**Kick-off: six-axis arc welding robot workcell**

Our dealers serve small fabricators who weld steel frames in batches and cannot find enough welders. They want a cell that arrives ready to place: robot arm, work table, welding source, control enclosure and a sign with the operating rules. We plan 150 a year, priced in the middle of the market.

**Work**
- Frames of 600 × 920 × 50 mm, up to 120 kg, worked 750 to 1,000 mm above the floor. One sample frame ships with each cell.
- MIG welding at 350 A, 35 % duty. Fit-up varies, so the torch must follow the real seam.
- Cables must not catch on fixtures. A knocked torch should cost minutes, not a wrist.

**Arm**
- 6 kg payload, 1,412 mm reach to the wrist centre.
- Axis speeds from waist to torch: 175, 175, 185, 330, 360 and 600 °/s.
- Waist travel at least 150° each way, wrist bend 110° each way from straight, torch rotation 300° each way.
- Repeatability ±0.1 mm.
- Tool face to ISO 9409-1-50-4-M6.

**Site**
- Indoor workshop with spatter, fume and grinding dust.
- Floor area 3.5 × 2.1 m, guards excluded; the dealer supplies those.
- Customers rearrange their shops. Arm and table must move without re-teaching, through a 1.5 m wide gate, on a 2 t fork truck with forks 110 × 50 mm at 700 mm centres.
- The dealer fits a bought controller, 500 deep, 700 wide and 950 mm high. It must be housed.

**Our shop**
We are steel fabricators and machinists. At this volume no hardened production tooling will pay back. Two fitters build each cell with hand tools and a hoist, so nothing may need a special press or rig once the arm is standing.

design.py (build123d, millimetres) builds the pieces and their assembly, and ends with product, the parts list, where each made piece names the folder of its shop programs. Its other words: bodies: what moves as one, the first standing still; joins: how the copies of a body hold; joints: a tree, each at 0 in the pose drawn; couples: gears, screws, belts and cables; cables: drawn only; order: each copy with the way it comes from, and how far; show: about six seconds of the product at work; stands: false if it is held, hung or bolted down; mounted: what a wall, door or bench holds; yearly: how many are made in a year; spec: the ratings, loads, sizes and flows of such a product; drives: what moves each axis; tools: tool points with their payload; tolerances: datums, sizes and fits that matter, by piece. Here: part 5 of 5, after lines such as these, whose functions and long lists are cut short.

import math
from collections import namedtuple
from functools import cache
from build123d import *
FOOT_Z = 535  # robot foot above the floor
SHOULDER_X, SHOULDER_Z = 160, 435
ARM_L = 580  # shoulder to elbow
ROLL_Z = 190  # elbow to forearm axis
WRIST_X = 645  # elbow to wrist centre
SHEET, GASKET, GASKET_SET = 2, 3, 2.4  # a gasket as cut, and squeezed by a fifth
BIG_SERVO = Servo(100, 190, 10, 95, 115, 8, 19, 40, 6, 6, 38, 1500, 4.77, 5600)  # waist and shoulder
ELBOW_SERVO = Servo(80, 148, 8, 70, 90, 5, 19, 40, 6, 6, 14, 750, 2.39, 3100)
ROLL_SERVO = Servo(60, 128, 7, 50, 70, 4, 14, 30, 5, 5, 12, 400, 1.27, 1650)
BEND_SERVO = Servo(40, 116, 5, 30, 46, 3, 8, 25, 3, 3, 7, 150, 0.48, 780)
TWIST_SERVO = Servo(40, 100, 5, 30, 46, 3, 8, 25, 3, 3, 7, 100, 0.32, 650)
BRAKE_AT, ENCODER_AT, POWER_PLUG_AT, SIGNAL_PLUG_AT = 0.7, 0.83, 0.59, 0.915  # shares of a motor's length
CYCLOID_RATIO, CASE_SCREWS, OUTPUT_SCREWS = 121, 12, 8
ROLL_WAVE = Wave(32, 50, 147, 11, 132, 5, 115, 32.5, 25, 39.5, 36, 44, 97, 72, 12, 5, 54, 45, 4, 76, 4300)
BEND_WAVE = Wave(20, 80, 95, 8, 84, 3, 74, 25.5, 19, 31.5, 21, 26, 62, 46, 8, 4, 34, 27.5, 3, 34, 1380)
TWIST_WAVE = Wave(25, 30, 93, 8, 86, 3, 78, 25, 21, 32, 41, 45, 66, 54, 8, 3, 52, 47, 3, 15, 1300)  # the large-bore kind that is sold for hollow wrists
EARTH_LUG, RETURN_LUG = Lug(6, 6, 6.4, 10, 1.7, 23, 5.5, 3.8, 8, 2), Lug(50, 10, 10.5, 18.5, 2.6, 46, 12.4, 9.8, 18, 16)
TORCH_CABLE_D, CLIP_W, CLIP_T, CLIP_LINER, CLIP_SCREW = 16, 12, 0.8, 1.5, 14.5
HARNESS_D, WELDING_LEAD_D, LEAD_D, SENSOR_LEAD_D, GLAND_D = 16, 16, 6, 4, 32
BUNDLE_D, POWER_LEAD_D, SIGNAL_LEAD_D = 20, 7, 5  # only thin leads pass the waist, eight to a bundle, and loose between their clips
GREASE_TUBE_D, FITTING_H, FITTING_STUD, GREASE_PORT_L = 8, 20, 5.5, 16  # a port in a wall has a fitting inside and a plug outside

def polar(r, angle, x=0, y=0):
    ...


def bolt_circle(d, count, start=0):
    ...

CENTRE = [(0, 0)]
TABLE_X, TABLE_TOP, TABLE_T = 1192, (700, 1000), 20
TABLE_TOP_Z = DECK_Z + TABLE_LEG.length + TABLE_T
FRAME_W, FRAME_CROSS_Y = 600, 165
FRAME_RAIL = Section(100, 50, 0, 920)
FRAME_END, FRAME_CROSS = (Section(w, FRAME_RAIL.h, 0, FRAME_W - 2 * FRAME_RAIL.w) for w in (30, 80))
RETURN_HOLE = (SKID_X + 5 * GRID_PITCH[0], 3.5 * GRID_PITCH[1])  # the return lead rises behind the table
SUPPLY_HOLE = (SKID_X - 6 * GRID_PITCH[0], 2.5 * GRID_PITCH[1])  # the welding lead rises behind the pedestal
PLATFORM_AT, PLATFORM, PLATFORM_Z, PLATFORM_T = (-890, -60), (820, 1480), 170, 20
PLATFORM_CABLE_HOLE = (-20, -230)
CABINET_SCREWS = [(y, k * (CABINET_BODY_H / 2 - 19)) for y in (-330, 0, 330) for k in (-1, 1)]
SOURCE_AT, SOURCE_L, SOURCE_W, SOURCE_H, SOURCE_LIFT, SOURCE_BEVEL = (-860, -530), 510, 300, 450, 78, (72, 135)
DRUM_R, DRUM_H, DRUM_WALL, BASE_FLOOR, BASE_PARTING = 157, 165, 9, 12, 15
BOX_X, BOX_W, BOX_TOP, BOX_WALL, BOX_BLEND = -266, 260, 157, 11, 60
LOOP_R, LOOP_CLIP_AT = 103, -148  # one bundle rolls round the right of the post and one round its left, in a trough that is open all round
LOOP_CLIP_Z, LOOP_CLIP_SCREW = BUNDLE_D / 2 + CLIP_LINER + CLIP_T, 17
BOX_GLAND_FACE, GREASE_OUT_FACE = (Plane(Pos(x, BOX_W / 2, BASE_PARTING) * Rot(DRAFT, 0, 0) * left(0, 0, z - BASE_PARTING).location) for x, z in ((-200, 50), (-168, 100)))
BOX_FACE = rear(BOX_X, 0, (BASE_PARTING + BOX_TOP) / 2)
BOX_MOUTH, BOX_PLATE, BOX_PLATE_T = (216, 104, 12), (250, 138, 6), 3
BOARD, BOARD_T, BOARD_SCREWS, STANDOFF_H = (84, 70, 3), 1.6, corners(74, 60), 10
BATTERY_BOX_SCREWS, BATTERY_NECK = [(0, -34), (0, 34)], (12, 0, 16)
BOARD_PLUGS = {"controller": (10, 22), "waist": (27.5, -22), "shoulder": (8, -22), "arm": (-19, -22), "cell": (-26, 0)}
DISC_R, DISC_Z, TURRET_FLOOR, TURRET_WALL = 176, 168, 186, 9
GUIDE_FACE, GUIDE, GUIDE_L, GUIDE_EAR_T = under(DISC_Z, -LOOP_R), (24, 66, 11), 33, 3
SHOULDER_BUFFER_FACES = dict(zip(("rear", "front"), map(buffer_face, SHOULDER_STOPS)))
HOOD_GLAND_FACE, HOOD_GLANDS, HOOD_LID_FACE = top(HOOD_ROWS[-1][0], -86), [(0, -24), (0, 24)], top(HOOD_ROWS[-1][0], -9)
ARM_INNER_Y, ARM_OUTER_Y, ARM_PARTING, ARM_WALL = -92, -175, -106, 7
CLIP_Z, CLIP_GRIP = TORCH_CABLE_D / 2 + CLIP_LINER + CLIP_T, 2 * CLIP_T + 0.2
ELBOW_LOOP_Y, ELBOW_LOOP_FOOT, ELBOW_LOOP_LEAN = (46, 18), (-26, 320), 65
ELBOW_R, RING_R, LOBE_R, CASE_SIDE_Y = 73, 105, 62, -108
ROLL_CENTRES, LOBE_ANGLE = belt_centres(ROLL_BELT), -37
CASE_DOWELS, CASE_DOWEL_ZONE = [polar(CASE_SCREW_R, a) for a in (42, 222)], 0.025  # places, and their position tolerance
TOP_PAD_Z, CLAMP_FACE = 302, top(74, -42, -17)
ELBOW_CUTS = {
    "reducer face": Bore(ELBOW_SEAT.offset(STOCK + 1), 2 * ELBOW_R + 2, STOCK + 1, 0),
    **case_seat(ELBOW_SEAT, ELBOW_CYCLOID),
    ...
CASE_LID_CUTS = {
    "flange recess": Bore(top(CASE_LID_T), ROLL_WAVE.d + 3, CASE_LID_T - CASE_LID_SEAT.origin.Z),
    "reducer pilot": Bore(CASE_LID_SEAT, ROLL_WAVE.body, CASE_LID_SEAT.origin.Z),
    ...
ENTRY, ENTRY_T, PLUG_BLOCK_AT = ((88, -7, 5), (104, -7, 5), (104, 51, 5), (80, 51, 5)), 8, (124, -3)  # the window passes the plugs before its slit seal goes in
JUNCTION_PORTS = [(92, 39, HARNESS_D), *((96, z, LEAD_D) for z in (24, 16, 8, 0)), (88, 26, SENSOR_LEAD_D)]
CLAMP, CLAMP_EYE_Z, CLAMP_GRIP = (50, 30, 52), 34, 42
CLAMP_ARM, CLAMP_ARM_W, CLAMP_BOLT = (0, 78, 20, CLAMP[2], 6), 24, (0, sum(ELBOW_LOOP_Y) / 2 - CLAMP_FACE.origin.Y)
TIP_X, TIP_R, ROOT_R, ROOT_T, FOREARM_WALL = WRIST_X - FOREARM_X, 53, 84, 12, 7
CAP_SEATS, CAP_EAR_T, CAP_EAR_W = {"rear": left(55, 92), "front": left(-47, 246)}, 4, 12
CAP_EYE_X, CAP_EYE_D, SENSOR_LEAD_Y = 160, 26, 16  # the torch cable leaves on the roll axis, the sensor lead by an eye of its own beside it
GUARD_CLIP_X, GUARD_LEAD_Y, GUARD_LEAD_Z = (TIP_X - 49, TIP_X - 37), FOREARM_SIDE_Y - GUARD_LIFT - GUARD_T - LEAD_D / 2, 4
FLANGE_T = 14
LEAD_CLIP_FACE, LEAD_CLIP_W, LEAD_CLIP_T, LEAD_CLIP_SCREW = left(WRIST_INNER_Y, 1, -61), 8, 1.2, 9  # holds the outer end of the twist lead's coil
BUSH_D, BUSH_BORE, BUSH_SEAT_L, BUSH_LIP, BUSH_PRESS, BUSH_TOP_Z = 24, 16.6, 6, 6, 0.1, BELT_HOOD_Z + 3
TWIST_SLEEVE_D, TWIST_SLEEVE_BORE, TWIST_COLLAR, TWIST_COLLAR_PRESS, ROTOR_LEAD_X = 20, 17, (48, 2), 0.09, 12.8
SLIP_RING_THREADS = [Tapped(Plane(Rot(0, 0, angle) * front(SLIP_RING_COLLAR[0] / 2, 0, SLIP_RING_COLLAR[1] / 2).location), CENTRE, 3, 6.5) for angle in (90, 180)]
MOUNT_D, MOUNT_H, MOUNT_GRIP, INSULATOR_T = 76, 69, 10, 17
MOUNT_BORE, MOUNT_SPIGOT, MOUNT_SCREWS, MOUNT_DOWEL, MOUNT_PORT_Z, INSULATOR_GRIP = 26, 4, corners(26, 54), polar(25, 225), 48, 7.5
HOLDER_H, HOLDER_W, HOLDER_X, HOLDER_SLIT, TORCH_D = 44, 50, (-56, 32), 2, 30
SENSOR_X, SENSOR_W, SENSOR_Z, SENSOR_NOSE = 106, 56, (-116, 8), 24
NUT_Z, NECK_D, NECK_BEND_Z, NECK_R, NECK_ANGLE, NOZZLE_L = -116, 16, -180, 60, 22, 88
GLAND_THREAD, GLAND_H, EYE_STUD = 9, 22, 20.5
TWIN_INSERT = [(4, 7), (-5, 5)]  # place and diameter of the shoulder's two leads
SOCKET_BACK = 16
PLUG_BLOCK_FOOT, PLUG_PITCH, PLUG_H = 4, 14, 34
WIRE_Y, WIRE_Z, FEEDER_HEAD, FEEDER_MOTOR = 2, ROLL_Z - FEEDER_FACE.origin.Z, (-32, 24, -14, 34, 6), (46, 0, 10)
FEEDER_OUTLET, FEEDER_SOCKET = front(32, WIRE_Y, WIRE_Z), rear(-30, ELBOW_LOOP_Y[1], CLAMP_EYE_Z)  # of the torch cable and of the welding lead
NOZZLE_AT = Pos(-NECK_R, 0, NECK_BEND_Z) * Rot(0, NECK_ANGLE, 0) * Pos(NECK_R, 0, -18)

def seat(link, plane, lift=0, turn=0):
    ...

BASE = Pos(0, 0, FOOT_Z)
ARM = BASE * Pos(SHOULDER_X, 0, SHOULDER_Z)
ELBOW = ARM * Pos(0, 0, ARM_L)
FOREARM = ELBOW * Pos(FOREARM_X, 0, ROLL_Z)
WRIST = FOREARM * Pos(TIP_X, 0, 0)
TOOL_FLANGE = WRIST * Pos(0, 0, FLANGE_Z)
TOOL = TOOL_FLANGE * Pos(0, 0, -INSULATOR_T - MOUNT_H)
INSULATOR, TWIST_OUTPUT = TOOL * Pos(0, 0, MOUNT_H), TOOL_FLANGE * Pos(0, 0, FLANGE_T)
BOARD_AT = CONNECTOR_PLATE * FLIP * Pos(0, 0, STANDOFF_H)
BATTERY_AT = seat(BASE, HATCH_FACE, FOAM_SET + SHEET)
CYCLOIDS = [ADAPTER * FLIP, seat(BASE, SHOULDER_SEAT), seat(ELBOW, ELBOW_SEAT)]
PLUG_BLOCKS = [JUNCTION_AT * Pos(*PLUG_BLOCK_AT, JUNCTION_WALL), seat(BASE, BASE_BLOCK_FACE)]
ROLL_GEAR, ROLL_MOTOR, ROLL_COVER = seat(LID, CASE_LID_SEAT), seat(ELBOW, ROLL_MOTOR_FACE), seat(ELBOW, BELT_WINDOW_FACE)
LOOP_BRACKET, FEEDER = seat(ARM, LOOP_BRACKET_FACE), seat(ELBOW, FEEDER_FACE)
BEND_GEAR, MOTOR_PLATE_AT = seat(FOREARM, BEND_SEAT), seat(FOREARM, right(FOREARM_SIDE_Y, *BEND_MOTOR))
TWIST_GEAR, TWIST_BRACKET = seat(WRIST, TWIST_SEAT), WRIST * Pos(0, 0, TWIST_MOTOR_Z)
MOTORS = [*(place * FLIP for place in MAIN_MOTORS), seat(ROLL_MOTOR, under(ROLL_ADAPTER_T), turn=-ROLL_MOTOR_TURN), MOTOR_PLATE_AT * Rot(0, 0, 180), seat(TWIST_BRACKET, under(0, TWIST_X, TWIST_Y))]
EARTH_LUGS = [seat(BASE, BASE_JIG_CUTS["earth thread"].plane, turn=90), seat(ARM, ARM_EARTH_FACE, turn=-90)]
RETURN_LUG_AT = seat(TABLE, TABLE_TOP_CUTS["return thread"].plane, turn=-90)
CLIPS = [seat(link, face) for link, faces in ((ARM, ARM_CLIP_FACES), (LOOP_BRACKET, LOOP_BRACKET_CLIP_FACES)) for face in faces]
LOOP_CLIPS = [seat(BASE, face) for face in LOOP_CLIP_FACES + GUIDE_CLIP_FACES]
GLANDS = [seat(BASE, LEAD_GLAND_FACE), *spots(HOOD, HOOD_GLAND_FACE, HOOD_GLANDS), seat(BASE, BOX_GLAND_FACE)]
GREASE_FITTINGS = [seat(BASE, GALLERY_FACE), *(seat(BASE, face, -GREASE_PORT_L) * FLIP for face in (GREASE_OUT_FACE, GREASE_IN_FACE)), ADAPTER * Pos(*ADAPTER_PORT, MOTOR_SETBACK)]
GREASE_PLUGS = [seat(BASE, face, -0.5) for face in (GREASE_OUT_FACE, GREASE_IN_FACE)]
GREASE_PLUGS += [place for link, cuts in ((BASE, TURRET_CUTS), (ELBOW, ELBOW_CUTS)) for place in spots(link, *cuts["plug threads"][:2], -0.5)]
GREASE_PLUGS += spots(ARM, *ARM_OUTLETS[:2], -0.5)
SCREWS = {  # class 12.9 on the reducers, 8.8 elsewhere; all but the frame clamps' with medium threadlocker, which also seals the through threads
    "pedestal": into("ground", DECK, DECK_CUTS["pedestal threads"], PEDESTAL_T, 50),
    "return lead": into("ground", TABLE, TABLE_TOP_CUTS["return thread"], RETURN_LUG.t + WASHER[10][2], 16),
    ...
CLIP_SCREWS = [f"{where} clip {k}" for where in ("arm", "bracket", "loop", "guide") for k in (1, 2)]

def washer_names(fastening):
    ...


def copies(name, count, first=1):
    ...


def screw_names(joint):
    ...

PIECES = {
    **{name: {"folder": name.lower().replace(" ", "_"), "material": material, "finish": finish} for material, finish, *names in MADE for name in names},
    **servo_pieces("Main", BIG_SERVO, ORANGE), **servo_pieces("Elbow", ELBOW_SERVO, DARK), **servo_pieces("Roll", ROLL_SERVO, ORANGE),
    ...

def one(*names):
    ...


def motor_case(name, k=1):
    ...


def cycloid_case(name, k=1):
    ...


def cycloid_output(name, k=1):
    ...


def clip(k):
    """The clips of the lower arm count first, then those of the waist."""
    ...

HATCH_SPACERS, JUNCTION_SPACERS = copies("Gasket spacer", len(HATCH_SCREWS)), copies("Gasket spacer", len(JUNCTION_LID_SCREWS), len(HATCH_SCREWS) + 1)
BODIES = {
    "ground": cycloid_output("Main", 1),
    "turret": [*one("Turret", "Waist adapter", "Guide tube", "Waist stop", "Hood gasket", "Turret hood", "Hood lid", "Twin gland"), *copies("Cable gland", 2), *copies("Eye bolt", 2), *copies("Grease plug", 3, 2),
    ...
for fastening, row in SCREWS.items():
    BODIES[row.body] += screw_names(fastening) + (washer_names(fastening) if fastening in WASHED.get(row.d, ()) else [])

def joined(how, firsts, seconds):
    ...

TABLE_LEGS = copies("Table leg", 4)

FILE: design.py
# A bead of sealant closes the roll case lid, the hood lid, the roll adapter and belt cover, the tooling holes and the rims of the forearm and wrist covers against fume and dust; it holds nothing and is not drawn
JOINS = [  # all welds are MAG fillets, stitched on sheet; the ladder frame is the workpiece, drawn as finished
    *joined("weld", ["Skid deck-1"], copies("Skid side", 2) + copies("Skid cross beam", 5)), *joined("weld", copies("Skid side", 2), copies("Skid cross beam", 5)),
    *[[foot, f"Skid side-{k % 2 + 1}", "weld"] for k, foot in enumerate(copies("Skid foot", 4))],
    *joined("weld", ["Pedestal column-1"], one("Pedestal foot", "Pedestal top")),
    *joined("weld", ["Table top-1"], TABLE_LEGS + copies("Frame stop", 3)), *[[leg, tab, "weld"] for leg, tab in zip(TABLE_LEGS, copies("Table tab", 4))],
    *[j for k in (0, 1) for j in joined("weld", copies("Table long rail", 2, 2 * k + 1), [*TABLE_LEGS[2 * k:2 * k + 2], f"Table long panel-{k + 1}"])],
    *[j for k in (0, 1) for j in joined("weld", copies("Table short rail", 2, 2 * k + 1), [*TABLE_LEGS[k::2], f"Table short panel-{k + 1}"])],
    *joined("weld", copies("Frame rail", 2), copies("Frame end bar", 2) + copies("Frame cross bar", 2)), *joined("rests", copies("Frame rail", 2), ["Table top-1"]),
    *joined("weld", ["Platform deck-1"], copies("Platform leg", 6)), *[[leg, foot, "weld"] for leg, foot in zip(copies("Platform leg", 6), copies("Platform foot", 6))],
    *joined("weld", ["Cabinet shell-1"], copies("Cabinet side", 2)), *joined("press", copies("Clinch nut", len(CABINET_SCREWS)), ["Cabinet shell-1"]),
    *joined("rests", ["Welding source-1", "Deck bush-2"], ["Platform deck-1"]), *joined("rests", ["Deck bush-1", "Deck bush-3"], ["Skid deck-1"]),
    *joined("weld", ["Sign post-1"], one("Sign foot", "Sign panel")),
    *joined("press", ["Input seal-2"], ["Turret-1"]), ["Input seal-1", "Waist adapter-1", "press"],
    *joined("press", ["Input seal-3", *copies("Dowel", 2), *copies("Index pin", 2, 7)], ["Elbow housing-1"]), ["Sleeve seal-1", "Roll belt cover-1", "press"], ["Roll sleeve-1", "Forearm-1", "press"],
    *joined("press", copies("Foot dowel", 2), ["Pedestal top-1"]), ["Output dowel-1", "Base-1", "press"], *joined("press", copies("Output dowel", 2, 2), ["Lower arm-1"]),
    ["Index pin-1", "Forearm-1", "press"], *joined("press", ["Bend sleeve-1", "Index pin-2"], ["Wrist body-1"]), *joined("press", ["Index pin-3", "Tool dowel-1", "Twist sleeve-1"], ["Tool flange-1"]),
    ["Cable bush-1", "Twist sleeve-1", "press"], ["Tool dowel-2", "Insulating flange-1", "press"], *joined("press", copies("Index pin", 3, 4), ["Torch holder-1"]),
    ["Entry seal-1", "Junction box-1", "press"], ["Torch holder-1", "Torch body-1", "clamp"],
]

UP, DOWN, AHEAD, BEHIND, LEFT, RIGHT = [0, 0, 1], [0, 0, -1], [1, 0, 0], [-1, 0, 0], [0, 1, 0], [0, -1, 0]


def put(names, way=None, travel=150):
    return {"put": [names] if isinstance(names, str) else names, **({"from": way, "travel": travel} if way else {})}


def drive(fastening, well=0):
    row = SCREWS[fastening]
    return put(screw_names(fastening), [round(v, 6) for v in Plane(row.places[0]).z_dir], row.length + well + 5)


def wash(fastening, travel=20):
    return put(washer_names(fastening), drive(fastening)["from"], travel)


def clipped(k, travel=30):
    """A P-clip, its washer, which slides in along the legs under the loop, and its screw."""
    fastening, face = CLIP_SCREWS[k - 1], Plane((CLIPS + LOOP_CLIPS)[k - 1])
    slide = [[round(v, 6) for v in move] for move in (face.x_dir * 3, face.z_dir * travel)]
    return put(clip(k), drive(fastening)["from"], travel), {"put": washer_names(fastening), "path": slide}, drive(fastening, travel - 30)


def screwed_in(name, place, travel=12):
    return put(name, [round(v, 6) for v in Plane(place).z_dir], travel)


def group(name, *steps):
    return {"group": name, "steps": list(steps)}


def motor(name, k=1):
    return [*motor_case(name, k), f"{name} motor rotor-{k}"]


def geared_motor(joint, name, k, way):
    return group(f"{joint} motor", put(motor(name, k)), put(f"{name} reducer input gear-{k}", way), drive(f"{joint} gear"))


def sealed_reducer(joint, name, k):
    return group(f"{joint} reducer", put(cycloid_case(name, k) + cycloid_output(name, k)), put(f"{name} O-ring-{k}", UP if joint == "waist" else LEFT, 30))


def wave_unit(name):
    return one(*(f"{name} {part}" for part in ("reducer housing", "reducer output", "reducer input", "bearing outer ring", "bearing inner ring")))


ORDER = [
    put(copies("Skid foot", 4)), put(copies("Skid side", 2), UP), put(copies("Skid cross beam", 5), UP), put("Skid deck-1", UP),
    group("pedestal", put("Pedestal foot-1"), put("Pedestal column-1", UP), put("Pedestal top-1", UP), put(copies("Foot dowel", 2), UP, 20)), put("@pedestal", UP), drive("pedestal"),
    group("table", put("Table top-1"), put(TABLE_LEGS, DOWN), put(["Table long rail-2", "Table long rail-4"], DOWN, 720), put(["Table short rail-2", "Table short rail-4"], DOWN, 720),
          put(copies("Table long panel", 2) + copies("Table short panel", 2), DOWN, 720), put(["Table long rail-1", "Table long rail-3"], DOWN),
          put(["Table short rail-1", "Table short rail-3"], DOWN), put(copies("Table tab", 4), DOWN), put(copies("Frame stop", 3), UP, 40)), put("@table", UP), put(copies("Bolt", 4), UP, 22),
    put(["Deck bush-1", "Deck bush-3"], UP, 40), put("Return lug-1", DOWN, 20), wash("return lead"), drive("return lead"),
    group("frame", put("Frame rail-1"), put(copies("Frame end bar", 2) + copies("Frame cross bar", 2), AHEAD), put("Frame rail-2", AHEAD)), put("@frame", UP),
    put(copies("Frame clamp", 4), UP, 80), drive("frame clamps"),
    # waist
    sealed_reducer("waist", "Main", 1),
    group("base", put("Base-1"), put(one("Output O-ring", "Output dowel"), UP), put("Earth lug-1", UP), drive("earth", BOX_TOP), {"put": ["Plug block-2"], "path": [[0, 0, 15], [-90, 0, 0]]},
          drive("base plug block", BOX_TOP), *clipped(5, 190), *clipped(6, 190), *map(screwed_in, copies("Grease fitting", 2), GREASE_FITTINGS), screwed_in("Grease plug-1", GREASE_PLUGS[0]),
          put("Loop rest-1", UP, DRUM_H), drive("loop rest", DRUM_H), screwed_in("Cable gland-3", GLANDS[3]), put("Waist seal-1", UP, 20)),
    group("adapter", put("Waist adapter-1"), put("Input seal-1", UP, 30), put("Grease fitting-4", UP, 20)),
    group("waist", put("Turret-1"), put("Guide tube-1", DOWN, 50), *clipped(7), *clipped(8), put("Waist stop-1", DOWN, 30), drive("waist stop"), put("Waist buffer-1", RIGHT, 30), put("Waist buffer-2", LEFT, 30),
          {"put": ["Grease fitting-3"], "path": [[0, -110, 0], [0, 0, -150]]}, put("Grease plug-2", LEFT, 20), put("@adapter", DOWN), put("@waist reducer", DOWN), drive("waist case"), put("@base", DOWN), drive("waist output"),
          *(put(name, list(face.z_dir), 30) for name, face in zip(copies("Shoulder buffer", 2), SHOULDER_BUFFER_FACES.values())), put([*copies("Eye bolt", 2), "Twin gland-1"], UP, 40)),
    put("@waist", UP), drive("foot"),
    geared_motor("waist", "Main", 1, DOWN), put("@waist motor", UP, 450), drive("waist motor"),  # beside the turret's neck, with a long bit and a ratchet
    group("connector plate", put("Connector plate-1"), put(one("Socket", "Signal socket"), BEHIND, 40), drive("sockets"), put(copies("Standoff", 4), AHEAD, 20), put("Encoder board-1", AHEAD, 30), drive("board"),
          put("Connector gasket-1", AHEAD, 40)),
    # shoulder
    put("Input seal-2", LEFT, 40), put(copies("Grease plug", 2, 3), LEFT, 20), sealed_reducer("shoulder", "Main", 2), put("@shoulder reducer", RIGHT), drive("shoulder case"),
    geared_motor("shoulder", "Main", 2, RIGHT), put("@shoulder motor", LEFT), drive("shoulder motor"),
    group("lower arm", put("Lower arm-1"), put(copies("Output dowel", 2, 2) + copies("Output O-ring", 2, 2), LEFT, 30), put(copies("Grease plug", 4, 7), RIGHT, 70), put("Elbow buffer-1", AHEAD, 30)),
    put("@lower arm", RIGHT), wash("shoulder output", 60), drive("shoulder output"),
    # elbow and roll
    sealed_reducer("elbow", "Elbow", 1), geared_motor("elbow", "Elbow", 1, RIGHT),
    group("roll gear", put("Roll case lid-1"), put(wave_unit("Roll"), AHEAD), drive("roll case"), put("Roll reducer pulley-1", BEHIND, 30), drive("roll reducer pulley")),
    group("roll motor", put(motor("Roll")), put("Roll adapter-1", AHEAD, 50), drive("roll motor"), put("Roll motor pulley-1", AHEAD, 40), put("End washer M5-1", AHEAD, 20), drive("roll motor pulley"),
          {"put": ["Roll belt-1"], "path": [[0, *polar(40, LOBE_ANGLE)], [30, 0, 0]]}),
    group("roll belt cover", put("Roll belt cover-1"), put("Sleeve seal-1", AHEAD, 20)),
    group("elbow", put("Elbow housing-1"), put("Input seal-3", LEFT, 40), put(copies("Grease plug", 2, 5), LEFT, 20), put(copies("Dowel", 2), AHEAD, 70), put(copies("Index pin", 2, 7), BEHIND, 20),
          put("@roll gear", AHEAD), drive("case lid"), put("@elbow reducer", RIGHT), drive("elbow case"),
          put("Junction box-1", RIGHT), drive("junction box"), put("Plug block-1", RIGHT), drive("plug block"), put("Elbow buffer-2", BEHIND, 40), wash("lifting point"), drive("lifting point")),
    put("@elbow", LEFT, 60), wash("elbow output", 60), drive("elbow output"),
    # forearm and wrist
    group("tool flange", put("Tool flange-1"), put(["Twist sleeve-1", "Index pin-3"], UP, 20), put("Tool dowel-1", DOWN, 20),
          put(one("Slip ring rotor", "Slip ring stator"), UP, 70), *(screwed_in(name, seat(TWIST_OUTPUT, thread.plane)) for name, thread in zip(copies("Set screw", 2), SLIP_RING_THREADS)), put("Cable bush-1", UP, 20)),
    group("twist motor", put(motor("Twist")), put("Twist motor bracket-1", DOWN, 50), drive("twist motor"), put("Twist motor pulley-1", DOWN, 30), put("End washer M3-2", DOWN, 10), drive("twist motor pulley")),
    group("wrist", put("Wrist body-1"), put("Index pin-2", RIGHT, 40), put("Bend sleeve-1", LEFT), put(wave_unit("Twist"), DOWN, 70), drive("twist case"), put("Twist reducer pulley-1", UP, 20), drive("twist reducer pulley"),
          put("@twist motor", LEFT), drive("twist bracket"), put("@tool flange", DOWN, 90), drive("twist output", FLANGE_T)),
    group("bend motor", put(motor("Bend")), put("Bend motor plate-1", RIGHT, 40), drive("bend motor"), put("Motor pulley-1", RIGHT, 40), put("End washer M3-1", RIGHT, 20), drive("motor pulley")),
    group("forearm", put("Forearm-1"), put("Index pin-1", BEHIND, 20), put("Roll sleeve-1", AHEAD, 300)), put("@forearm", AHEAD), wash("roll output", 300), drive("roll output"),
    put("Forearm cap-1", AHEAD), *(drive(f"{end} of the cap") for end in CAP_SEATS),
    put(wave_unit("Bend"), LEFT), drive("bend case"), put("Reducer pulley-1", RIGHT, 40), drive("reducer pulley"),
    put("@wrist", LEFT), drive("bend output"), put("@bend motor", RIGHT), drive("motor plate"),
    put("@elbow motor", LEFT), drive("elbow motor"), put("@roll motor", BEHIND, 60),
    *({"put": names("roll adapter"), "path": [[-25, 0, 0], [0, 0, 4], [-250, 0, 0]]} for names in (washer_names, screw_names)),  # over the motor's plugs
    put("@roll belt cover", BEHIND, 30), drive("roll belt cover"),
    *({"put": [belt], "in_place": "wound"} for belt in one("Belt", "Twist belt")),
    put("Pulley guard-1", RIGHT, 40), drive("pulley guard"), put("Lead clip-1", LEFT, 20), drive("lead clip"),
    # clamps and covers, once the cables are in
    group("hatch", put("Battery hatch-1"), put("Battery box-1", UP, 20), drive("battery box")),
    put("@connector plate", BEHIND, 60), drive("connector plate"), put("Hatch gasket-1", UP, 20), put(HATCH_SPACERS, UP, 20), put("@hatch", UP, 20), drive("hatch"), put("Cell-1", UP, 30), put("Battery lid-1", UP, 20), drive("battery lid"),
    put("Earth lug-2", LEFT, 20), drive("arm earth"), put("Loop bracket-1", LEFT, 30), drive("loop bracket"), *(step for k in (3, 4, 1, 2) for step in clipped(k)), put("Entry seal-1", RIGHT, 70),
    put("Hood gasket-1", UP, 260), put("Turret hood-1", UP, 260), drive("hood"), put(copies("Cable gland", 2), UP, 30), put("Hood lid-1", UP, 20), drive("hood lid"),
    put("Harness guide-1", UP, 60), put("Harness guide cap-1", UP, 30), drive("harness guide"), drive("harness clamp", 10), put("Nut-1", DOWN, 12), put("Wire feeder-1", UP), drive("feeder"),
    put("Shoulder cover-1", RIGHT), drive("shoulder cover"), put("Elbow cover-1", RIGHT), drive("elbow cover"), put("Junction gasket-1", RIGHT), put(JUNCTION_SPACERS, RIGHT, 20), put("Junction lid-1", RIGHT), drive("junction lid"),
    put("Bend motor cover-1", RIGHT), drive("motor cover"), put("Belt cover-1", RIGHT), drive("belt cover"), {"put": ["Wrist cover-1"], "path": [[0, 0, 21], [0, 120, 0]]}, drive("wrist cover"),
    # torch and sensor
    put("Insulating flange-1", DOWN, 30), wash("insulator"), drive("insulator", INSULATOR_T), put("Tool dowel-2", DOWN, 20), put("Collision mount-1", DOWN, 30), drive("mount", MOUNT_H),
    group("holder", put("Torch holder-1"), put(copies("Index pin", 2, 4), UP, 20), put("Index pin-6", DOWN, 20)), put("@holder", DOWN, 30), drive("holder", HOLDER_H),
    put(one("Torch body", "Torch neck", "Torch nozzle"), DOWN, 60), drive("pinch"),
    put("Sensor bracket-1", RIGHT, 40), drive("bracket"), put(one("Seam sensor", "Sensor shield"), AHEAD, 60), drive("sensor"),
    # platform, cabinet and sign
    put(copies("Platform foot", 6), UP), put(copies("Platform leg", 6), UP), put("Platform deck-1", UP),
    group("cabinet", put("Cabinet shell-1"), put(copies("Clinch nut", len(CABINET_SCREWS)), AHEAD, 20), put("Cabinet side-1", RIGHT), put("Cabinet side-2", LEFT), put("Cabinet back-1", BEHIND), drive("cabinet")),
    put("@cabinet", UP), put(copies("Bolt", 4, 5), UP, 22), put("Deck bush-2", UP, 40), put("Welding source-1", UP),
    put("Sign foot-1", UP), put("Sign post-1", UP), put("Sign panel-1", UP),
]


def hinge(name, on, moves, place, axis, limits=None):
    return {"name": name, "type": "hinge", "on": on, "moves": moves, "at": list(place.position), "axis": axis, **({"range": limits} if limits else {})}


def follows(follower, leader, between, **how):
    return {"follows": follower, "drive": leader, "between": between, **how}


def servo_drive(joint, name, k, rated, peak, speed):
    return {"joint": joint, "by": [f"{name} motor stator-{k}", f"{name} motor rotor-{k}"], "rated": rated, "peak": peak, "speed": speed, "brake": True}


LINKS = {"ground": BASE, "turret": BASE, "lower arm": ARM, "elbow": ELBOW, "forearm": FOREARM, "wrist": WRIST, "flange": TOOL}


def way(body, *stations):
    """Stations (x, y, z) or (x, y, z, direction) of a cable, from the origin of its link."""
    return [(body, (LINKS[body] * Pos(*s[:3])).position, Vector(*s[3]) if s[3:] else None) for s in stations]


def cable(d, stations):
    through = []
    for k, (body, spot, heading) in enumerate(stations):
        heading = heading or (stations[k + 1][1] - spot).normalized() + (spot - stations[k - 1][1]).normalized()
        through.append([body, [round(v, 1) for v in spot], [round(v, 3) for v in heading.normalized()]])
    return {"d": d, "finish": "black rubber", "through": through}


def plug(body, axis, m, share, into_it=-1):
    return [(body, (MOTORS[axis] * Pos(m.frame / 2 + m.plug * 2 / 3, 0, -share * m.length)).position, Plane(MOTORS[axis]).x_dir * into_it)]


def alongside(stations, offset):
    """The way of a lead that starts at this offset from the middle of its bundle, and follows it without twist."""
    offset, laid = Vector(offset), []
    for (_, _, before), (body, spot, heading) in zip(stations[:1] + stations, stations):
        mitre = (before.normalized() + heading.normalized()).normalized()
        offset -= mitre * 2 * offset.dot(mitre)
        laid.append((body, spot + offset, heading))
    return laid


LOOP_FOLD_AT, LOOP_RISER_R, LOOP_RISER_Y = -55, 31, 10.2  # the fold rolls half as far as the turret: from -137.5 to 27.5 degrees, between the two clips; the riser lies still
LOOP_LOW, LOOP_HIGH = BASE_FLOOR + LOOP_CLIP_Z, DISC_Z - GUIDE_EAR_T - LOOP_CLIP_Z
LOOP_BEND = (LOOP_HIGH - LOOP_LOW) / 2

def waist_loop(d, place, side=1):
    """From the clip on the trough's floor, back on itself to the clip under the turret, and up the guide tube, on the right (1) or the left (-1).
    The lead's place is at the rim of its bundle, in degrees from outward toward the inside of the fold, or None in the middle."""
    def at(angle, z, sense, climb=0, out=0):
        return *polar(LOOP_R + out, side * angle), z, (*polar(sense, side * (angle + 90)), climb)
    fold = [at(LOOP_FOLD_AT + math.degrees(LOOP_BEND * s / LOOP_R), LOOP_LOW + LOOP_BEND * (1 - c), c, s) for c, s in (polar(1, a) for a in (45, 90, 135))]
    riser = [at(math.degrees((LOOP_RISER_R * (1 - s) + LOOP_RISER_Y) / LOOP_R) - 180, LOOP_HIGH + LOOP_RISER_R * (1 - c), -c, s, 1.5 * s) for c, s in (polar(1, a) for a in (0, 45))]
    run = (LOOP_CLIP_AT, -100, LOOP_FOLD_AT)
    middle = (way("ground", *(at(angle, LOOP_LOW, 1) for angle in run), *fold)
              + way("turret", *(at(angle, LOOP_HIGH, -1) for angle in run[::-1]), *riser, *((-LOOP_R, -side * LOOP_RISER_Y, z, UP) for z in (LOOP_HIGH + LOOP_RISER_R, DISC_Z + GUIDE_L))))
    out, up = (0, 0) if place is None else polar((BUNDLE_D - d) / 2, place)
    return alongside(middle, (*polar(out, side * LOOP_CLIP_AT), up))


SPLICE_D, SPLICE_L, SHEATH_Z = 20, 50, 340  # harness and welding lead are sheathed from under the hood's glands on
BOX_SPLICE = (GLANDS[3] * Pos(0, 0, -GLAND_THREAD - 3 - SPLICE_L)).position
Strand = namedtuple("Strand", "d place spot")  # its place in the waist's bundle, and its spot in the sheath or splice
HARNESS_STRANDS = list(map(Strand, [*4 * [LEAD_D], SENSOR_LEAD_D], (None, 150, 203, 256, 303), bolt_circle(HARNESS_D - LEAD_D, 5, 52)))
WELDING_STRANDS = list(map(Strand, [*6 * [LEAD_D], SIGNAL_LEAD_D], (None, 288, 339, 30, 82, 134, 179), CENTRE + bolt_circle(2 * LEAD_D + 0.2, 6, 260)))  # gas hose, five cores, feeder lead
HARNESS_PINS = [(-0.25, 26), (0.25, 26), (0.25, 19), (-0.25, 19), (-2, 12)]  # plug and height at which the harness's strands leave the plug block


def under_gland(side):
    return way("turret", (HOOD_GLAND_FACE.origin.X, side * HOOD_GLANDS[0][1], SHEATH_Z, UP))


def into_sheath(spot, side):
    """Past the waist motor's power plug, to the hood's right (1) or left (-1) gland."""
    return alongside(way("turret", (-92, -side * 25, 290, UP)) + under_gland(side), (-spot[0], side * spot[1], 0))


def from_box_splice(spot):
    return alongside([("ground", BOX_SPLICE, -BOX_GLAND_FACE.z_dir)] + way("ground", (-152, 18, 39, (8, 0, -1))), (spot[0], 0, spot[1]))


def entry(port, sense):
    """Through the junction box's seal, inward (1) or outward (-1), along the scoop behind it."""
    x, z, _ = JUNCTION_PORTS[port]
    return way("elbow", (x, CASE_SIDE_Y - ENTRY_T / 2, ROLL_Z + z, (sense, -3 * sense, 0)))


def from_plug_block(port):
    z = PLUG_BLOCK_AT[1] + PLUG_PITCH * (2 - port % 5)
    return way("elbow", (PLUG_BLOCK_AT[0] - 13, -140, ROLL_Z + z, (-16, 12, JUNCTION_PORTS[port][1] - z))) + entry(port, -1)


def base_block(place, z):
    """From one of the five plugs behind the sockets, toward the trough."""
    return [("ground", (PLUG_BLOCKS[1] * Pos(13, PLUG_PITCH * place, z)).position, Vector(AHEAD))]


def onto_base_block(place, x=0, heading=DOWN):
    return [("ground", (PLUG_BLOCKS[1] * Pos(x, PLUG_PITCH * place, PLUG_H)).position, Vector(heading))]


def through_gland(body, k, sense, x=0):
    return [(body, (GLANDS[k] * Pos(x, 0, z)).position, Plane(GLANDS[k]).z_dir * sense) for z in (-GLAND_THREAD - 3, GLAND_H)[::sense]]


SOCKET_X, SOCKET_Z = BOX_X - GASKET_SET - BOX_PLATE_T + SOCKET_BACK, BOX_FACE.origin.Z
RISER_X, RISER_Y = (a + b for a, b in zip(PLATFORM_AT, PLATFORM_CABLE_HOLE))


def board_plug(name, heading=AHEAD):
    return [("ground", (BOARD_AT * Pos(*BOARD_PLUGS[name], BOARD_T)).position, Vector(*heading))]


def from_source(x):
    return way("ground", (RISER_X + x, SOURCE_AT[1] + SOURCE_W / 2, 290 - FOOT_Z, LEFT), (RISER_X + x, RISER_Y, 185 - FOOT_Z, DOWN), (RISER_X + x, RISER_Y, 125 - FOOT_Z, DOWN))


def into_lug(place, lug, body="ground"):
    return [(body, (place * Pos(lug.length - lug.palm / 2, 0, lug.tube / 2)).position, -Plane(place).x_dir)]


def through_clip(k, sense):
    return [("lower arm", (CLIPS[k] * Pos(0, end * CLIP_W / 2, CLIP_Z)).position, Plane(CLIPS[k]).y_dir * sense) for end in (-sense, sense)]


def through_guide(y):
    return way("elbow", *((CLAMP_FACE.origin.X + end * CLAMP_ARM_W / 2, y, CLAMP_FACE.origin.Z + CLAMP_EYE_Z, AHEAD) for end in (-1, 1)))


def at_feeder(face):
    return [("elbow", seat(FEEDER, face, -5).position, Vector(AHEAD))]


BESIDE_TORCH_CABLE = (TORCH_CABLE_D + SENSOR_LEAD_D + 1) / 2


def through_wrist(y):
    """From the cap's eye on the roll axis, across the bend axis, to the twist axis. Nothing holds it in between: the middle station is only where it lies as drawn.
    It folds alike to either side, and bows when the wrist is straight."""
    return way("forearm", (CAP_EYE_X, y, 0, AHEAD)) + way("wrist", (0, y, 0, (3, 0, -5)), (0, y, BUSH_TOP_Z, DOWN))


COIL_R, COIL_START, COIL_SWEEP, COIL_Y = 42.5, 54, 555, (-21, -32.5)


def twist_coil():
    """Out of the bend sleeve and one and a half turns round the bend axis. The coil takes the axis's travel by bending: it closes to a radius of 30, and opens to 46."""
    turns = [(*polar(COIL_R, COIL_START + a), COIL_Y[0] + (COIL_Y[1] - COIL_Y[0]) * a / COIL_SWEEP, *polar(1, COIL_START + a + 90)) for a in range(0, COIL_SWEEP + 1, COIL_SWEEP // 15)]
    held = [("wrist", seat(WRIST, LEAD_CLIP_FACE, LEAD_D / 2 + LEAD_CLIP_T).position, Vector(DOWN))]
    return way("wrist", (-4, -38.5, 0, LEFT), (1.3, -25.8, 0, (1, 1, 0)), (14, -20.5, 0, AHEAD), (32, -20.5, 13, (1, 0, 3)), *((x, y, z, (dx, 0, dz)) for x, z, y, dx, dz in turns)) + held


def grease_line(body, start, end, *stations):
    ends = [(body, (GREASE_FITTINGS[k] * Pos(0, 0, FITTING_H - 2)).position, Plane(GREASE_FITTINGS[k]).z_dir * sense) for k, sense in ((start, 1), (end, -1))]
    return cable(GREASE_TUBE_D, ends[:1] + way(body, *stations) + ends[1:])


CABLES = [
    cable(8, way("ground", (SOCKET_X, -76, SOCKET_Z + 4, AHEAD), (-215, -44, SOCKET_Z - 4)) + board_plug("controller", BEHIND)),
    cable(SENSOR_LEAD_D, way("ground", (SOCKET_X, -70, SOCKET_Z - 9, AHEAD), (-228, -54, SOCKET_Z - 9)) + onto_base_block(-2, -5)),
    cable(3, [("ground", (BATTERY_AT * Pos(*BATTERY_NECK[1:], -5)).position, Vector(DOWN))] + way("ground", (-198, 4, 120), (-220, 24, SOCKET_Z + 2)) + board_plug("cell", BEHIND)),
    cable(10, way("ground", (SOCKET_X, 76, SOCKET_Z + 4, AHEAD), (-216, 51, SOCKET_Z + 6)) + onto_base_block(1, 0, (0, -1, -2))),
    cable(5, board_plug("arm") + onto_base_block(2, -6)),
    cable(POWER_LEAD_D, base_block(-1, 28) + waist_loop(POWER_LEAD_D, 355) + way("turret", (-122, -5, 262)) + plug("turret", 0, BIG_SERVO, POWER_PLUG_AT)),
    cable(SIGNAL_LEAD_D, board_plug("waist") + waist_loop(SIGNAL_LEAD_D, 52) + way("turret", (-128, 6, 262), (-126, 4, 335)) + plug("turret", 0, BIG_SERVO, SIGNAL_PLUG_AT)),
    cable(POWER_LEAD_D, base_block(1, 12) + way("ground", (-135, 6, 28, (10, 5, -3))) + waist_loop(POWER_LEAD_D, 230, -1) + way("turret", (-86, 32, 238), (-66, 64, 240), (-32, 100, 230))
          + through_gland("turret", 0, 1, TWIN_INSERT[0][0]) + way("turret", (50, 112, 470), (115, 115, 555)) + plug("turret", 1, BIG_SERVO, POWER_PLUG_AT)),
    cable(SIGNAL_LEAD_D, board_plug("shoulder") + waist_loop(SIGNAL_LEAD_D, 98) + way("turret", (-78, 18, 232), (-74, 70, 234), (-42, 108, 234)) + through_gland("turret", 0, 1, TWIN_INSERT[1][0])
          + way("turret", (48, 135, 470), (120, 168, 552)) + plug("turret", 1, BIG_SERVO, SIGNAL_PLUG_AT)),
    *(cable(s.d, base_block(*pins) + waist_loop(s.d, s.place) + into_sheath(s.spot, 1)) for s, pins in zip(HARNESS_STRANDS, HARNESS_PINS)),
    cable(HARNESS_D, under_gland(1) + through_gland("turret", 1, 1)
          + way("turret", (-60, 15, 532, (2, 1, 10)), (40, 97, 732, (20, 2, 1))) + way("lower arm", (12, 18, 124, (1, -20, -3))) + through_clip(0, 1)
          + way("lower arm", (-96, -40, 274, (-3, 20, 9)), (-79, 18, 292, (13, 20, 7))) + through_clip(2, 1)
          + way("lower arm", (25, 70, 375, (3, 8, 20))) + way("elbow", (-133, 46, -72, (-4, -1, 2)), (-184, 57, 41, (3, 1, 10))) + through_guide(ELBOW_LOOP_Y[0])
          + way("elbow", (3, 46, 108, AHEAD), (57, 46, 162, UP), (57, 46, 176, UP), (57, -7, 229, RIGHT), (67, -60, 229)) + entry(0, 1) + way("elbow", (108, -143, ROLL_Z + 33, (6, -8, -3)))),
    cable(4, way("lower arm", (-76, ARM_INNER_Y + 11, 246, UP)) + into_lug(EARTH_LUGS[1], EARTH_LUG, "lower arm")),
    cable(LEAD_D, from_plug_block(1) + way("elbow", (71, -56, 215), (70, 28, 216, LEFT), (42, 72, 214), (-64, 92, 165), (-88, 98, 45)) + plug("elbow", 2, ELBOW_SERVO, POWER_PLUG_AT)),
    cable(4, plug("elbow", 2, ELBOW_SERVO, POWER_PLUG_AT, 1) + way("elbow", (-76, 111, -4)) + plug("elbow", 2, ELBOW_SERVO, SIGNAL_PLUG_AT)),
    cable(LEAD_D, from_plug_block(2) + way("elbow", (71, -58, 207), (70, 30, 208), (38, 82, 200)) + plug("elbow", 3, ROLL_SERVO, POWER_PLUG_AT)),
    cable(4, plug("elbow", 3, ROLL_SERVO, POWER_PLUG_AT, 1) + way("elbow", (-16, 97, 180)) + plug("elbow", 3, ROLL_SERVO, SIGNAL_PLUG_AT)),
    cable(LEAD_D, from_plug_block(3) + way("elbow", (74, -70, 197), (52, -34, 195), (76, -10, ROLL_Z + 4, AHEAD)) + way("forearm", (16, -10, 4, AHEAD)) + plug("forearm", 4, BEND_SERVO, POWER_PLUG_AT)),
    cable(3, plug("forearm", 4, BEND_SERVO, POWER_PLUG_AT, 1) + way("forearm", (52, -13, 41)) + plug("forearm", 4, BEND_SERVO, SIGNAL_PLUG_AT)),
    cable(LEAD_D, from_plug_block(4) + way("elbow", (74, -70, 189), (52, -34, 187), (76, -10, ROLL_Z - 4, AHEAD))
          + way("forearm", (16, -10, -4, AHEAD), (90, -55, -15), (200, -75, 15), (300, -82, 20), (335, -83, 12, AHEAD), (398, GUARD_LEAD_Y, GUARD_LEAD_Z, AHEAD),
                (GUARD_CLIP_X[1], GUARD_LEAD_Y, GUARD_LEAD_Z, AHEAD), (TIP_X - 14, GUARD_LEAD_Y - 0.5, 0, AHEAD), (TIP_X + 4, GUARD_LEAD_Y + 17.5, 0, LEFT))
          + twist_coil() + plug("wrist", 5, TWIST_SERVO, POWER_PLUG_AT)),
    cable(3, plug("wrist", 5, TWIST_SERVO, POWER_PLUG_AT, 1) + way("wrist", (-24, -32, -69)) + plug("wrist", 5, TWIST_SERVO, SIGNAL_PLUG_AT)),
    cable(SENSOR_LEAD_D, from_plug_block(5) + way("elbow", (64, -66, 209), (48, -24, 204), (76, WIRE_Y, ROLL_Z + BESIDE_TORCH_CABLE, AHEAD))
          + way("forearm", (16, 9, 8.5, AHEAD), (125, SENSOR_LEAD_Y, 0, AHEAD)) + through_wrist(SENSOR_LEAD_Y)),
    cable(SENSOR_LEAD_D, [("flange", (TWIST_OUTPUT * Pos(ROTOR_LEAD_X, 0)).position, Vector(DOWN))]
          + way("flange", *((BESIDE_TORCH_CABLE, 0, z, DOWN) for z in (MOUNT_H + INSULATOR_T, MOUNT_PORT_Z + 10)), *((x, 0, MOUNT_PORT_Z - 4, AHEAD) for x in (24.5, MOUNT_D / 2)))),
    cable(SENSOR_LEAD_D, way("flange", (44, 0, 28, DOWN), (SENSOR_X - SENSOR_W / 2, 0, -4, AHEAD))),
    cable(WELDING_LEAD_D, from_source(-9) + way("ground", (-820, -150, 10 - FOOT_Z, (3, 4, 0)), (-330, 290, 9 - FOOT_Z, (4, 3, 0)), (*SUPPLY_HOLE, 115 - FOOT_Z, UP), (*SUPPLY_HOLE, 400 - FOOT_Z, UP))
          + through_gland("ground", 3, -1)),
    cable(SPLICE_D, through_gland("ground", 3, -1)[1:] + from_box_splice((0, 0))[:1]),
    *(cable(s.d, from_box_splice(s.spot) + waist_loop(s.d, s.place, -1) + into_sheath(s.spot, -1)) for s in WELDING_STRANDS),
    cable(SPLICE_D, under_gland(-1) + through_gland("turret", 2, 1)[:1]),
    cable(WELDING_LEAD_D, through_gland("turret", 2, 1)
          + way("turret", (-84, 71, 561, (-3, 12, 20)), (11, 110, 717, (20, -1, 1))) + way("lower arm", (3, -17, 150, (1, -20, 4))) + through_clip(1, -1)
          + way("lower arm", (-76, -51, 271, (-9, 20, 10)), (-71, -3, 295, (14, 20, 11))) + through_clip(3, -1)
          + way("lower arm", (29, 25, 376, (4, 3, 20))) + way("elbow", (-125, 9, -73, (-5, -2, 3)), (-183, 6, 52, (7, -4, 20))) + through_guide(ELBOW_LOOP_Y[1]) + at_feeder(FEEDER_SOCKET)),
    cable(TORCH_CABLE_D, at_feeder(FEEDER_OUTLET) + way("elbow", (76, WIRE_Y, ROLL_Z, AHEAD)) + way("forearm", (16, WIRE_Y, 0, AHEAD)) + through_wrist(0) + way("flange", (0, 0, -1, DOWN))),
    cable(14, from_source(9) + way("ground", (-750, -270, 8 - FOOT_Z, AHEAD), (300, 100, 8 - FOOT_Z), (1150, RETURN_HOLE[1], 8 - FOOT_Z, AHEAD), (*RETURN_HOLE, 115 - FOOT_Z, UP), (*RETURN_HOLE, 770 - FOOT_Z, UP))
          + into_lug(RETURN_LUG_AT, RETURN_LUG)),
    cable(4, way("ground", (SOCKET_X, 88, SOCKET_Z - 8, AHEAD), (-222, 100, 55)) + into_lug(EARTH_LUGS[0], EARTH_LUG)),
    grease_line("turret", 2, 3, (32, 82, 244, (-4, -5, 1)), (10, 64, 235, (-5, -2, -5))),
    grease_line("ground", 0, 1, (-128, 0, 90, BEHIND), (-168, 45, 98, LEFT)),
]
WIRE_TIP = (TOOL * NOZZLE_AT * Pos(0, 0, -NOZZLE_L - 12)).position - WRIST.position


def torch_at(x, y, lift, twist):
    """Joint angles that hold the flange level, with the wire tip so far above the workpiece."""
    x, y = polar(-WIRE_TIP.X, twist, x, y)
    out, rise = math.hypot(x, y) - SHOULDER_X, TABLE_TOP_Z + FRAME_RAIL.h + lift - WIRE_TIP.Z - FOOT_Z - SHOULDER_Z
    span, fore, waist = math.hypot(out, rise), math.hypot(WRIST_X, ROLL_Z), math.degrees(math.atan2(y, x))
    shoulder = math.degrees(math.atan2(out, rise) - math.acos((ARM_L ** 2 + span ** 2 - fore ** 2) / (2 * ARM_L * span)))
    elbow = math.degrees(math.acos((span ** 2 - ARM_L ** 2 - fore ** 2) / (2 * ARM_L * fore)) - math.atan2(WRIST_X, ROLL_Z))
    return {name: round(a, 1) for name, a in dict(waist=waist, shoulder=shoulder, elbow=elbow, roll=0, bend=-shoulder - elbow, twist=twist - waist).items()}


SEAM_X = TABLE_X - FRAME_CROSS.length / 2
product = {
    "name": "Six-axis arc welding robot workcell",
    "yearly": 150,
    "pieces": PIECES,
    "bodies": BODIES,
    "joins": JOINS,
    # The ranges are the arm's own; in this cell the controller's zones also keep it off cabinet, table and its own turret
    "joints": [
        hinge("waist", "ground", "turret", CYCLOIDS[0], UP, [-165, 165]),
        hinge("shoulder", "turret", "lower arm", CYCLOIDS[1], LEFT, [-75, 135]),
        hinge("elbow", "lower arm", "elbow", CYCLOIDS[2], LEFT, [-170, 83]),
        hinge("roll", "elbow", "forearm", FOREARM, AHEAD, [-180, 180]),
        hinge("bend", "forearm", "wrist", BEND_GEAR, LEFT, [-220, 40]),  # 130 each way from straight
        hinge("twist", "wrist", "flange", TWIST_GEAR, UP, [-360, 360]),
        hinge("waist rotor", "turret", "waist rotor", MOTORS[0], UP),
        hinge("shoulder rotor", "turret", "shoulder rotor", MOTORS[1], LEFT),
        hinge("elbow rotor", "elbow", "elbow rotor", MOTORS[2], LEFT),
        hinge("roll input", "elbow", "roll input", ROLL_GEAR, AHEAD),
        hinge("roll rotor", "elbow", "roll rotor", MOTORS[3], AHEAD),
        hinge("bend input", "forearm", "bend input", BEND_GEAR, LEFT),
        hinge("bend rotor", "forearm", "bend rotor", MOTORS[4], LEFT),
        hinge("twist input", "wrist", "twist input", TWIST_GEAR, UP),
        hinge("twist rotor", "wrist", "twist rotor", MOTORS[5], UP),
    ],
    "couples": [
        follows("waist rotor", "waist", one("Main reducer input gear", "Main reducer output"), ratio=-CYCLOID_RATIO, unit=True),
        follows("shoulder rotor", "shoulder", ["Main reducer input gear-2", "Main reducer output-2"], ratio=CYCLOID_RATIO, unit=True),
        follows("elbow rotor", "elbow", one("Elbow reducer input gear", "Elbow reducer output"), ratio=-CYCLOID_RATIO, unit=True),
        follows("roll input", "roll", one("Roll reducer input", "Roll reducer output"), ratio=-ROLL_WAVE.ratio, unit=True),
        follows("roll rotor", "roll input", one("Roll motor pulley", "Roll reducer pulley"), belt="Roll belt-1"),
        follows("bend input", "bend", one("Bend reducer input", "Bend reducer output"), ratio=-BEND_WAVE.ratio, unit=True),
        follows("bend rotor", "bend input", one("Motor pulley", "Reducer pulley"), belt="Belt-1"),
        follows("twist input", "twist", one("Twist reducer input", "Twist reducer output"), ratio=-TWIST_WAVE.ratio, unit=True),
        follows("twist rotor", "twist input", one("Twist motor pulley", "Twist reducer pulley"), belt="Twist belt-1"),
    ],
    "drives": [  # rated and peak are each at most the lesser of motor torque x ratio x efficiency (0.8 cycloidal, 0.68 strain wave) and what the reducer bears
        servo_drive("waist", "Main", 1, 460, 1200, 175),
        servo_drive("shoulder", "Main", 2, 460, 1200, 175),
        servo_drive("elbow", "Elbow", 1, 230, 610, 185),
        servo_drive("roll", "Roll", 1, 72, 210, 330),
        servo_drive("bend", "Bend", 1, 31, 74, 360),
        servo_drive("twist", "Twist", 1, 6, 20, 600),
    ],
    "tools": [{"on": "Tool flange-1", "at": list(TOOL_FLANGE.position), "payload_kg": 6}],
    # Rails, from the cabinet's controller (left out) to the two sockets of the base:
    #   motor power: six 200 V three-phase servo channels; rated / peak 8 / 25 A (waist, shoulder, two pins a phase), 4 / 12 A (elbow), 2.4 / 7 A (roll), 1.5 / 5 A (bend), 1 / 3 A (twist)
    #   earth: from the power socket to its own screw in the base, from the harness to a screw on the lower arm, and in each power lead to the motor's frame, which earths that link
    #   brakes: 24 V, 3 A in all, one output each, in the motor's power lead; the two-channel stop circuit opens the drives' contactors and these outputs
    #   encoders: 5 V, 0.7 A, and a serial pair each, by the signal socket and the encoder board; the cell on the hatch keeps the turn counts; each also reports its motor's thermal protector
    #   seam sensor: 24 V, 0.5 A, and two Ethernet pairs to the motion computer; collision switch: one pair to a safety input; both by the signal socket, the sensor lead and the twist's slip ring
    # Power socket, 37 poles: 24 for phases, 12 for brakes, earth. Signal socket, 24 poles: 16 to the board, 6 for the seam sensor, 2 for the collision switch
    # Arm harness: four hybrid leads and the sensor's, with 12 phase cores and earth (0.75 and 0.5 mm2), 8 brake cores, 12 encoder cores and 8 sensor cores (0.14 to 0.25 mm2), and flat keyed plugs at both ends;
    #   they pass the waist singly, and share a braided sheath from the hood on
    # Arc: 350 A at 35 % duty from the welding source, out by welding lead, feeder and torch cable, back by workpiece, bare table top, lug and return lead
    # Welding lead: 50 mm2 round the gas hose, with four cores for the feeder (42 V, 2 A, from the source); it is held at both ends of each loop;
    #   between two crimped and sleeved splices it passes the waist as five thin-walled cores of 10 mm2, the hose and the feeder's lead
    # Free loops of harness and welding lead: 790 and 720 mm at the shoulder, 590 mm each at the elbow
    # Torch cable: 0.94 m from the feeder's swivel to the torch; it alone has a liner and carries the wire
    # Sensor lead: it ends on the slip ring's stator, so that only the roll twists it; the rotor's own lead turns with the flange
    # The cabinet is an empty enclosure: controller, breakers, earth bar, stop button, mains and robot cables, gas bottle, guards and the gate's switch and reset button are left out
    # The wire comes to the feeder's inlet through a conduit from the user's drum; both are left out, and the elbow's tail has two threads for the conduit's holder
    # Cables, in order: signal socket to board and to plug block; cell; power socket and board to plug block; waist power, encoder; shoulder power, encoder; the harness's five strands, its sheathed length and its earth tail;
    #   hybrid lead and encoder tail of elbow, roll, bend and twist; sensor lead to the slip ring, from it to the collision mount and on to the seam sensor;
    #   welding lead to the base, splice, seven strands, splice, and on to the feeder; torch cable; return lead; earth wire; and the waist's grease tubes, in and out
    "cables": CABLES,
    "tolerances": {piece: {"features": [{"at": list(holes.plane.from_local_coords((*spot, -holes.depth / 2))), "position": CASE_DOWEL_ZONE} for spot in holes.points]}
                   for piece, holes in (("Elbow housing", ELBOW_CUTS["dowel holes"]), ("Roll case lid", CASE_LID_CUTS["dowel holes"]))},
    "order": ORDER,
    "show": [
        *[step for k in (-1, 1) for step in (
            {"move": torch_at(SEAM_X, k * FRAME_CROSS_Y - FRAME_CROSS.w / 2, 0, 90), "seconds": 1},
            {"move": torch_at(SEAM_X, k * FRAME_CROSS_Y + FRAME_CROSS.w / 2, 0, 90), "seconds": 0.8, "steady": True},
            {"move": torch_at(SEAM_X, k * FRAME_CROSS_Y + FRAME_CROSS.w, 120, 90), "seconds": 0.4})],
        {"move": {"waist": -70, "shoulder": 15, "elbow": -25, "roll": 90, "bend": -30, "twist": -290}, "seconds": 1.4},
        {"move": {"waist": 0, "shoulder": 0, "elbow": 0, "roll": 0, "bend": 0, "twist": 0}, "seconds": 1.4},
    ],
    "mounted": [*copies("Skid foot", 4), *copies("Platform foot", 6), "Sign foot-1"],  # anchored to the floor through their holes; the anchors are not drawn
    "stands": False,
    "spec": {
        "grams": 1450000,  # the arm's 150 kg, and an estimated 1300 kg of steelwork, cabinet and welding source
        "mates": [["Tool flange-1", "PCD 50"]],
        "flows": [{"of": "shielding gas", "bar": 0.2, "in": list((TOOL * Pos(0, 0, -6)).position), "out": list((TOOL * NOZZLE_AT * Pos(0, 5.5, 8 - NOZZLE_L)).position), "bore": 1.5}],
    },
}
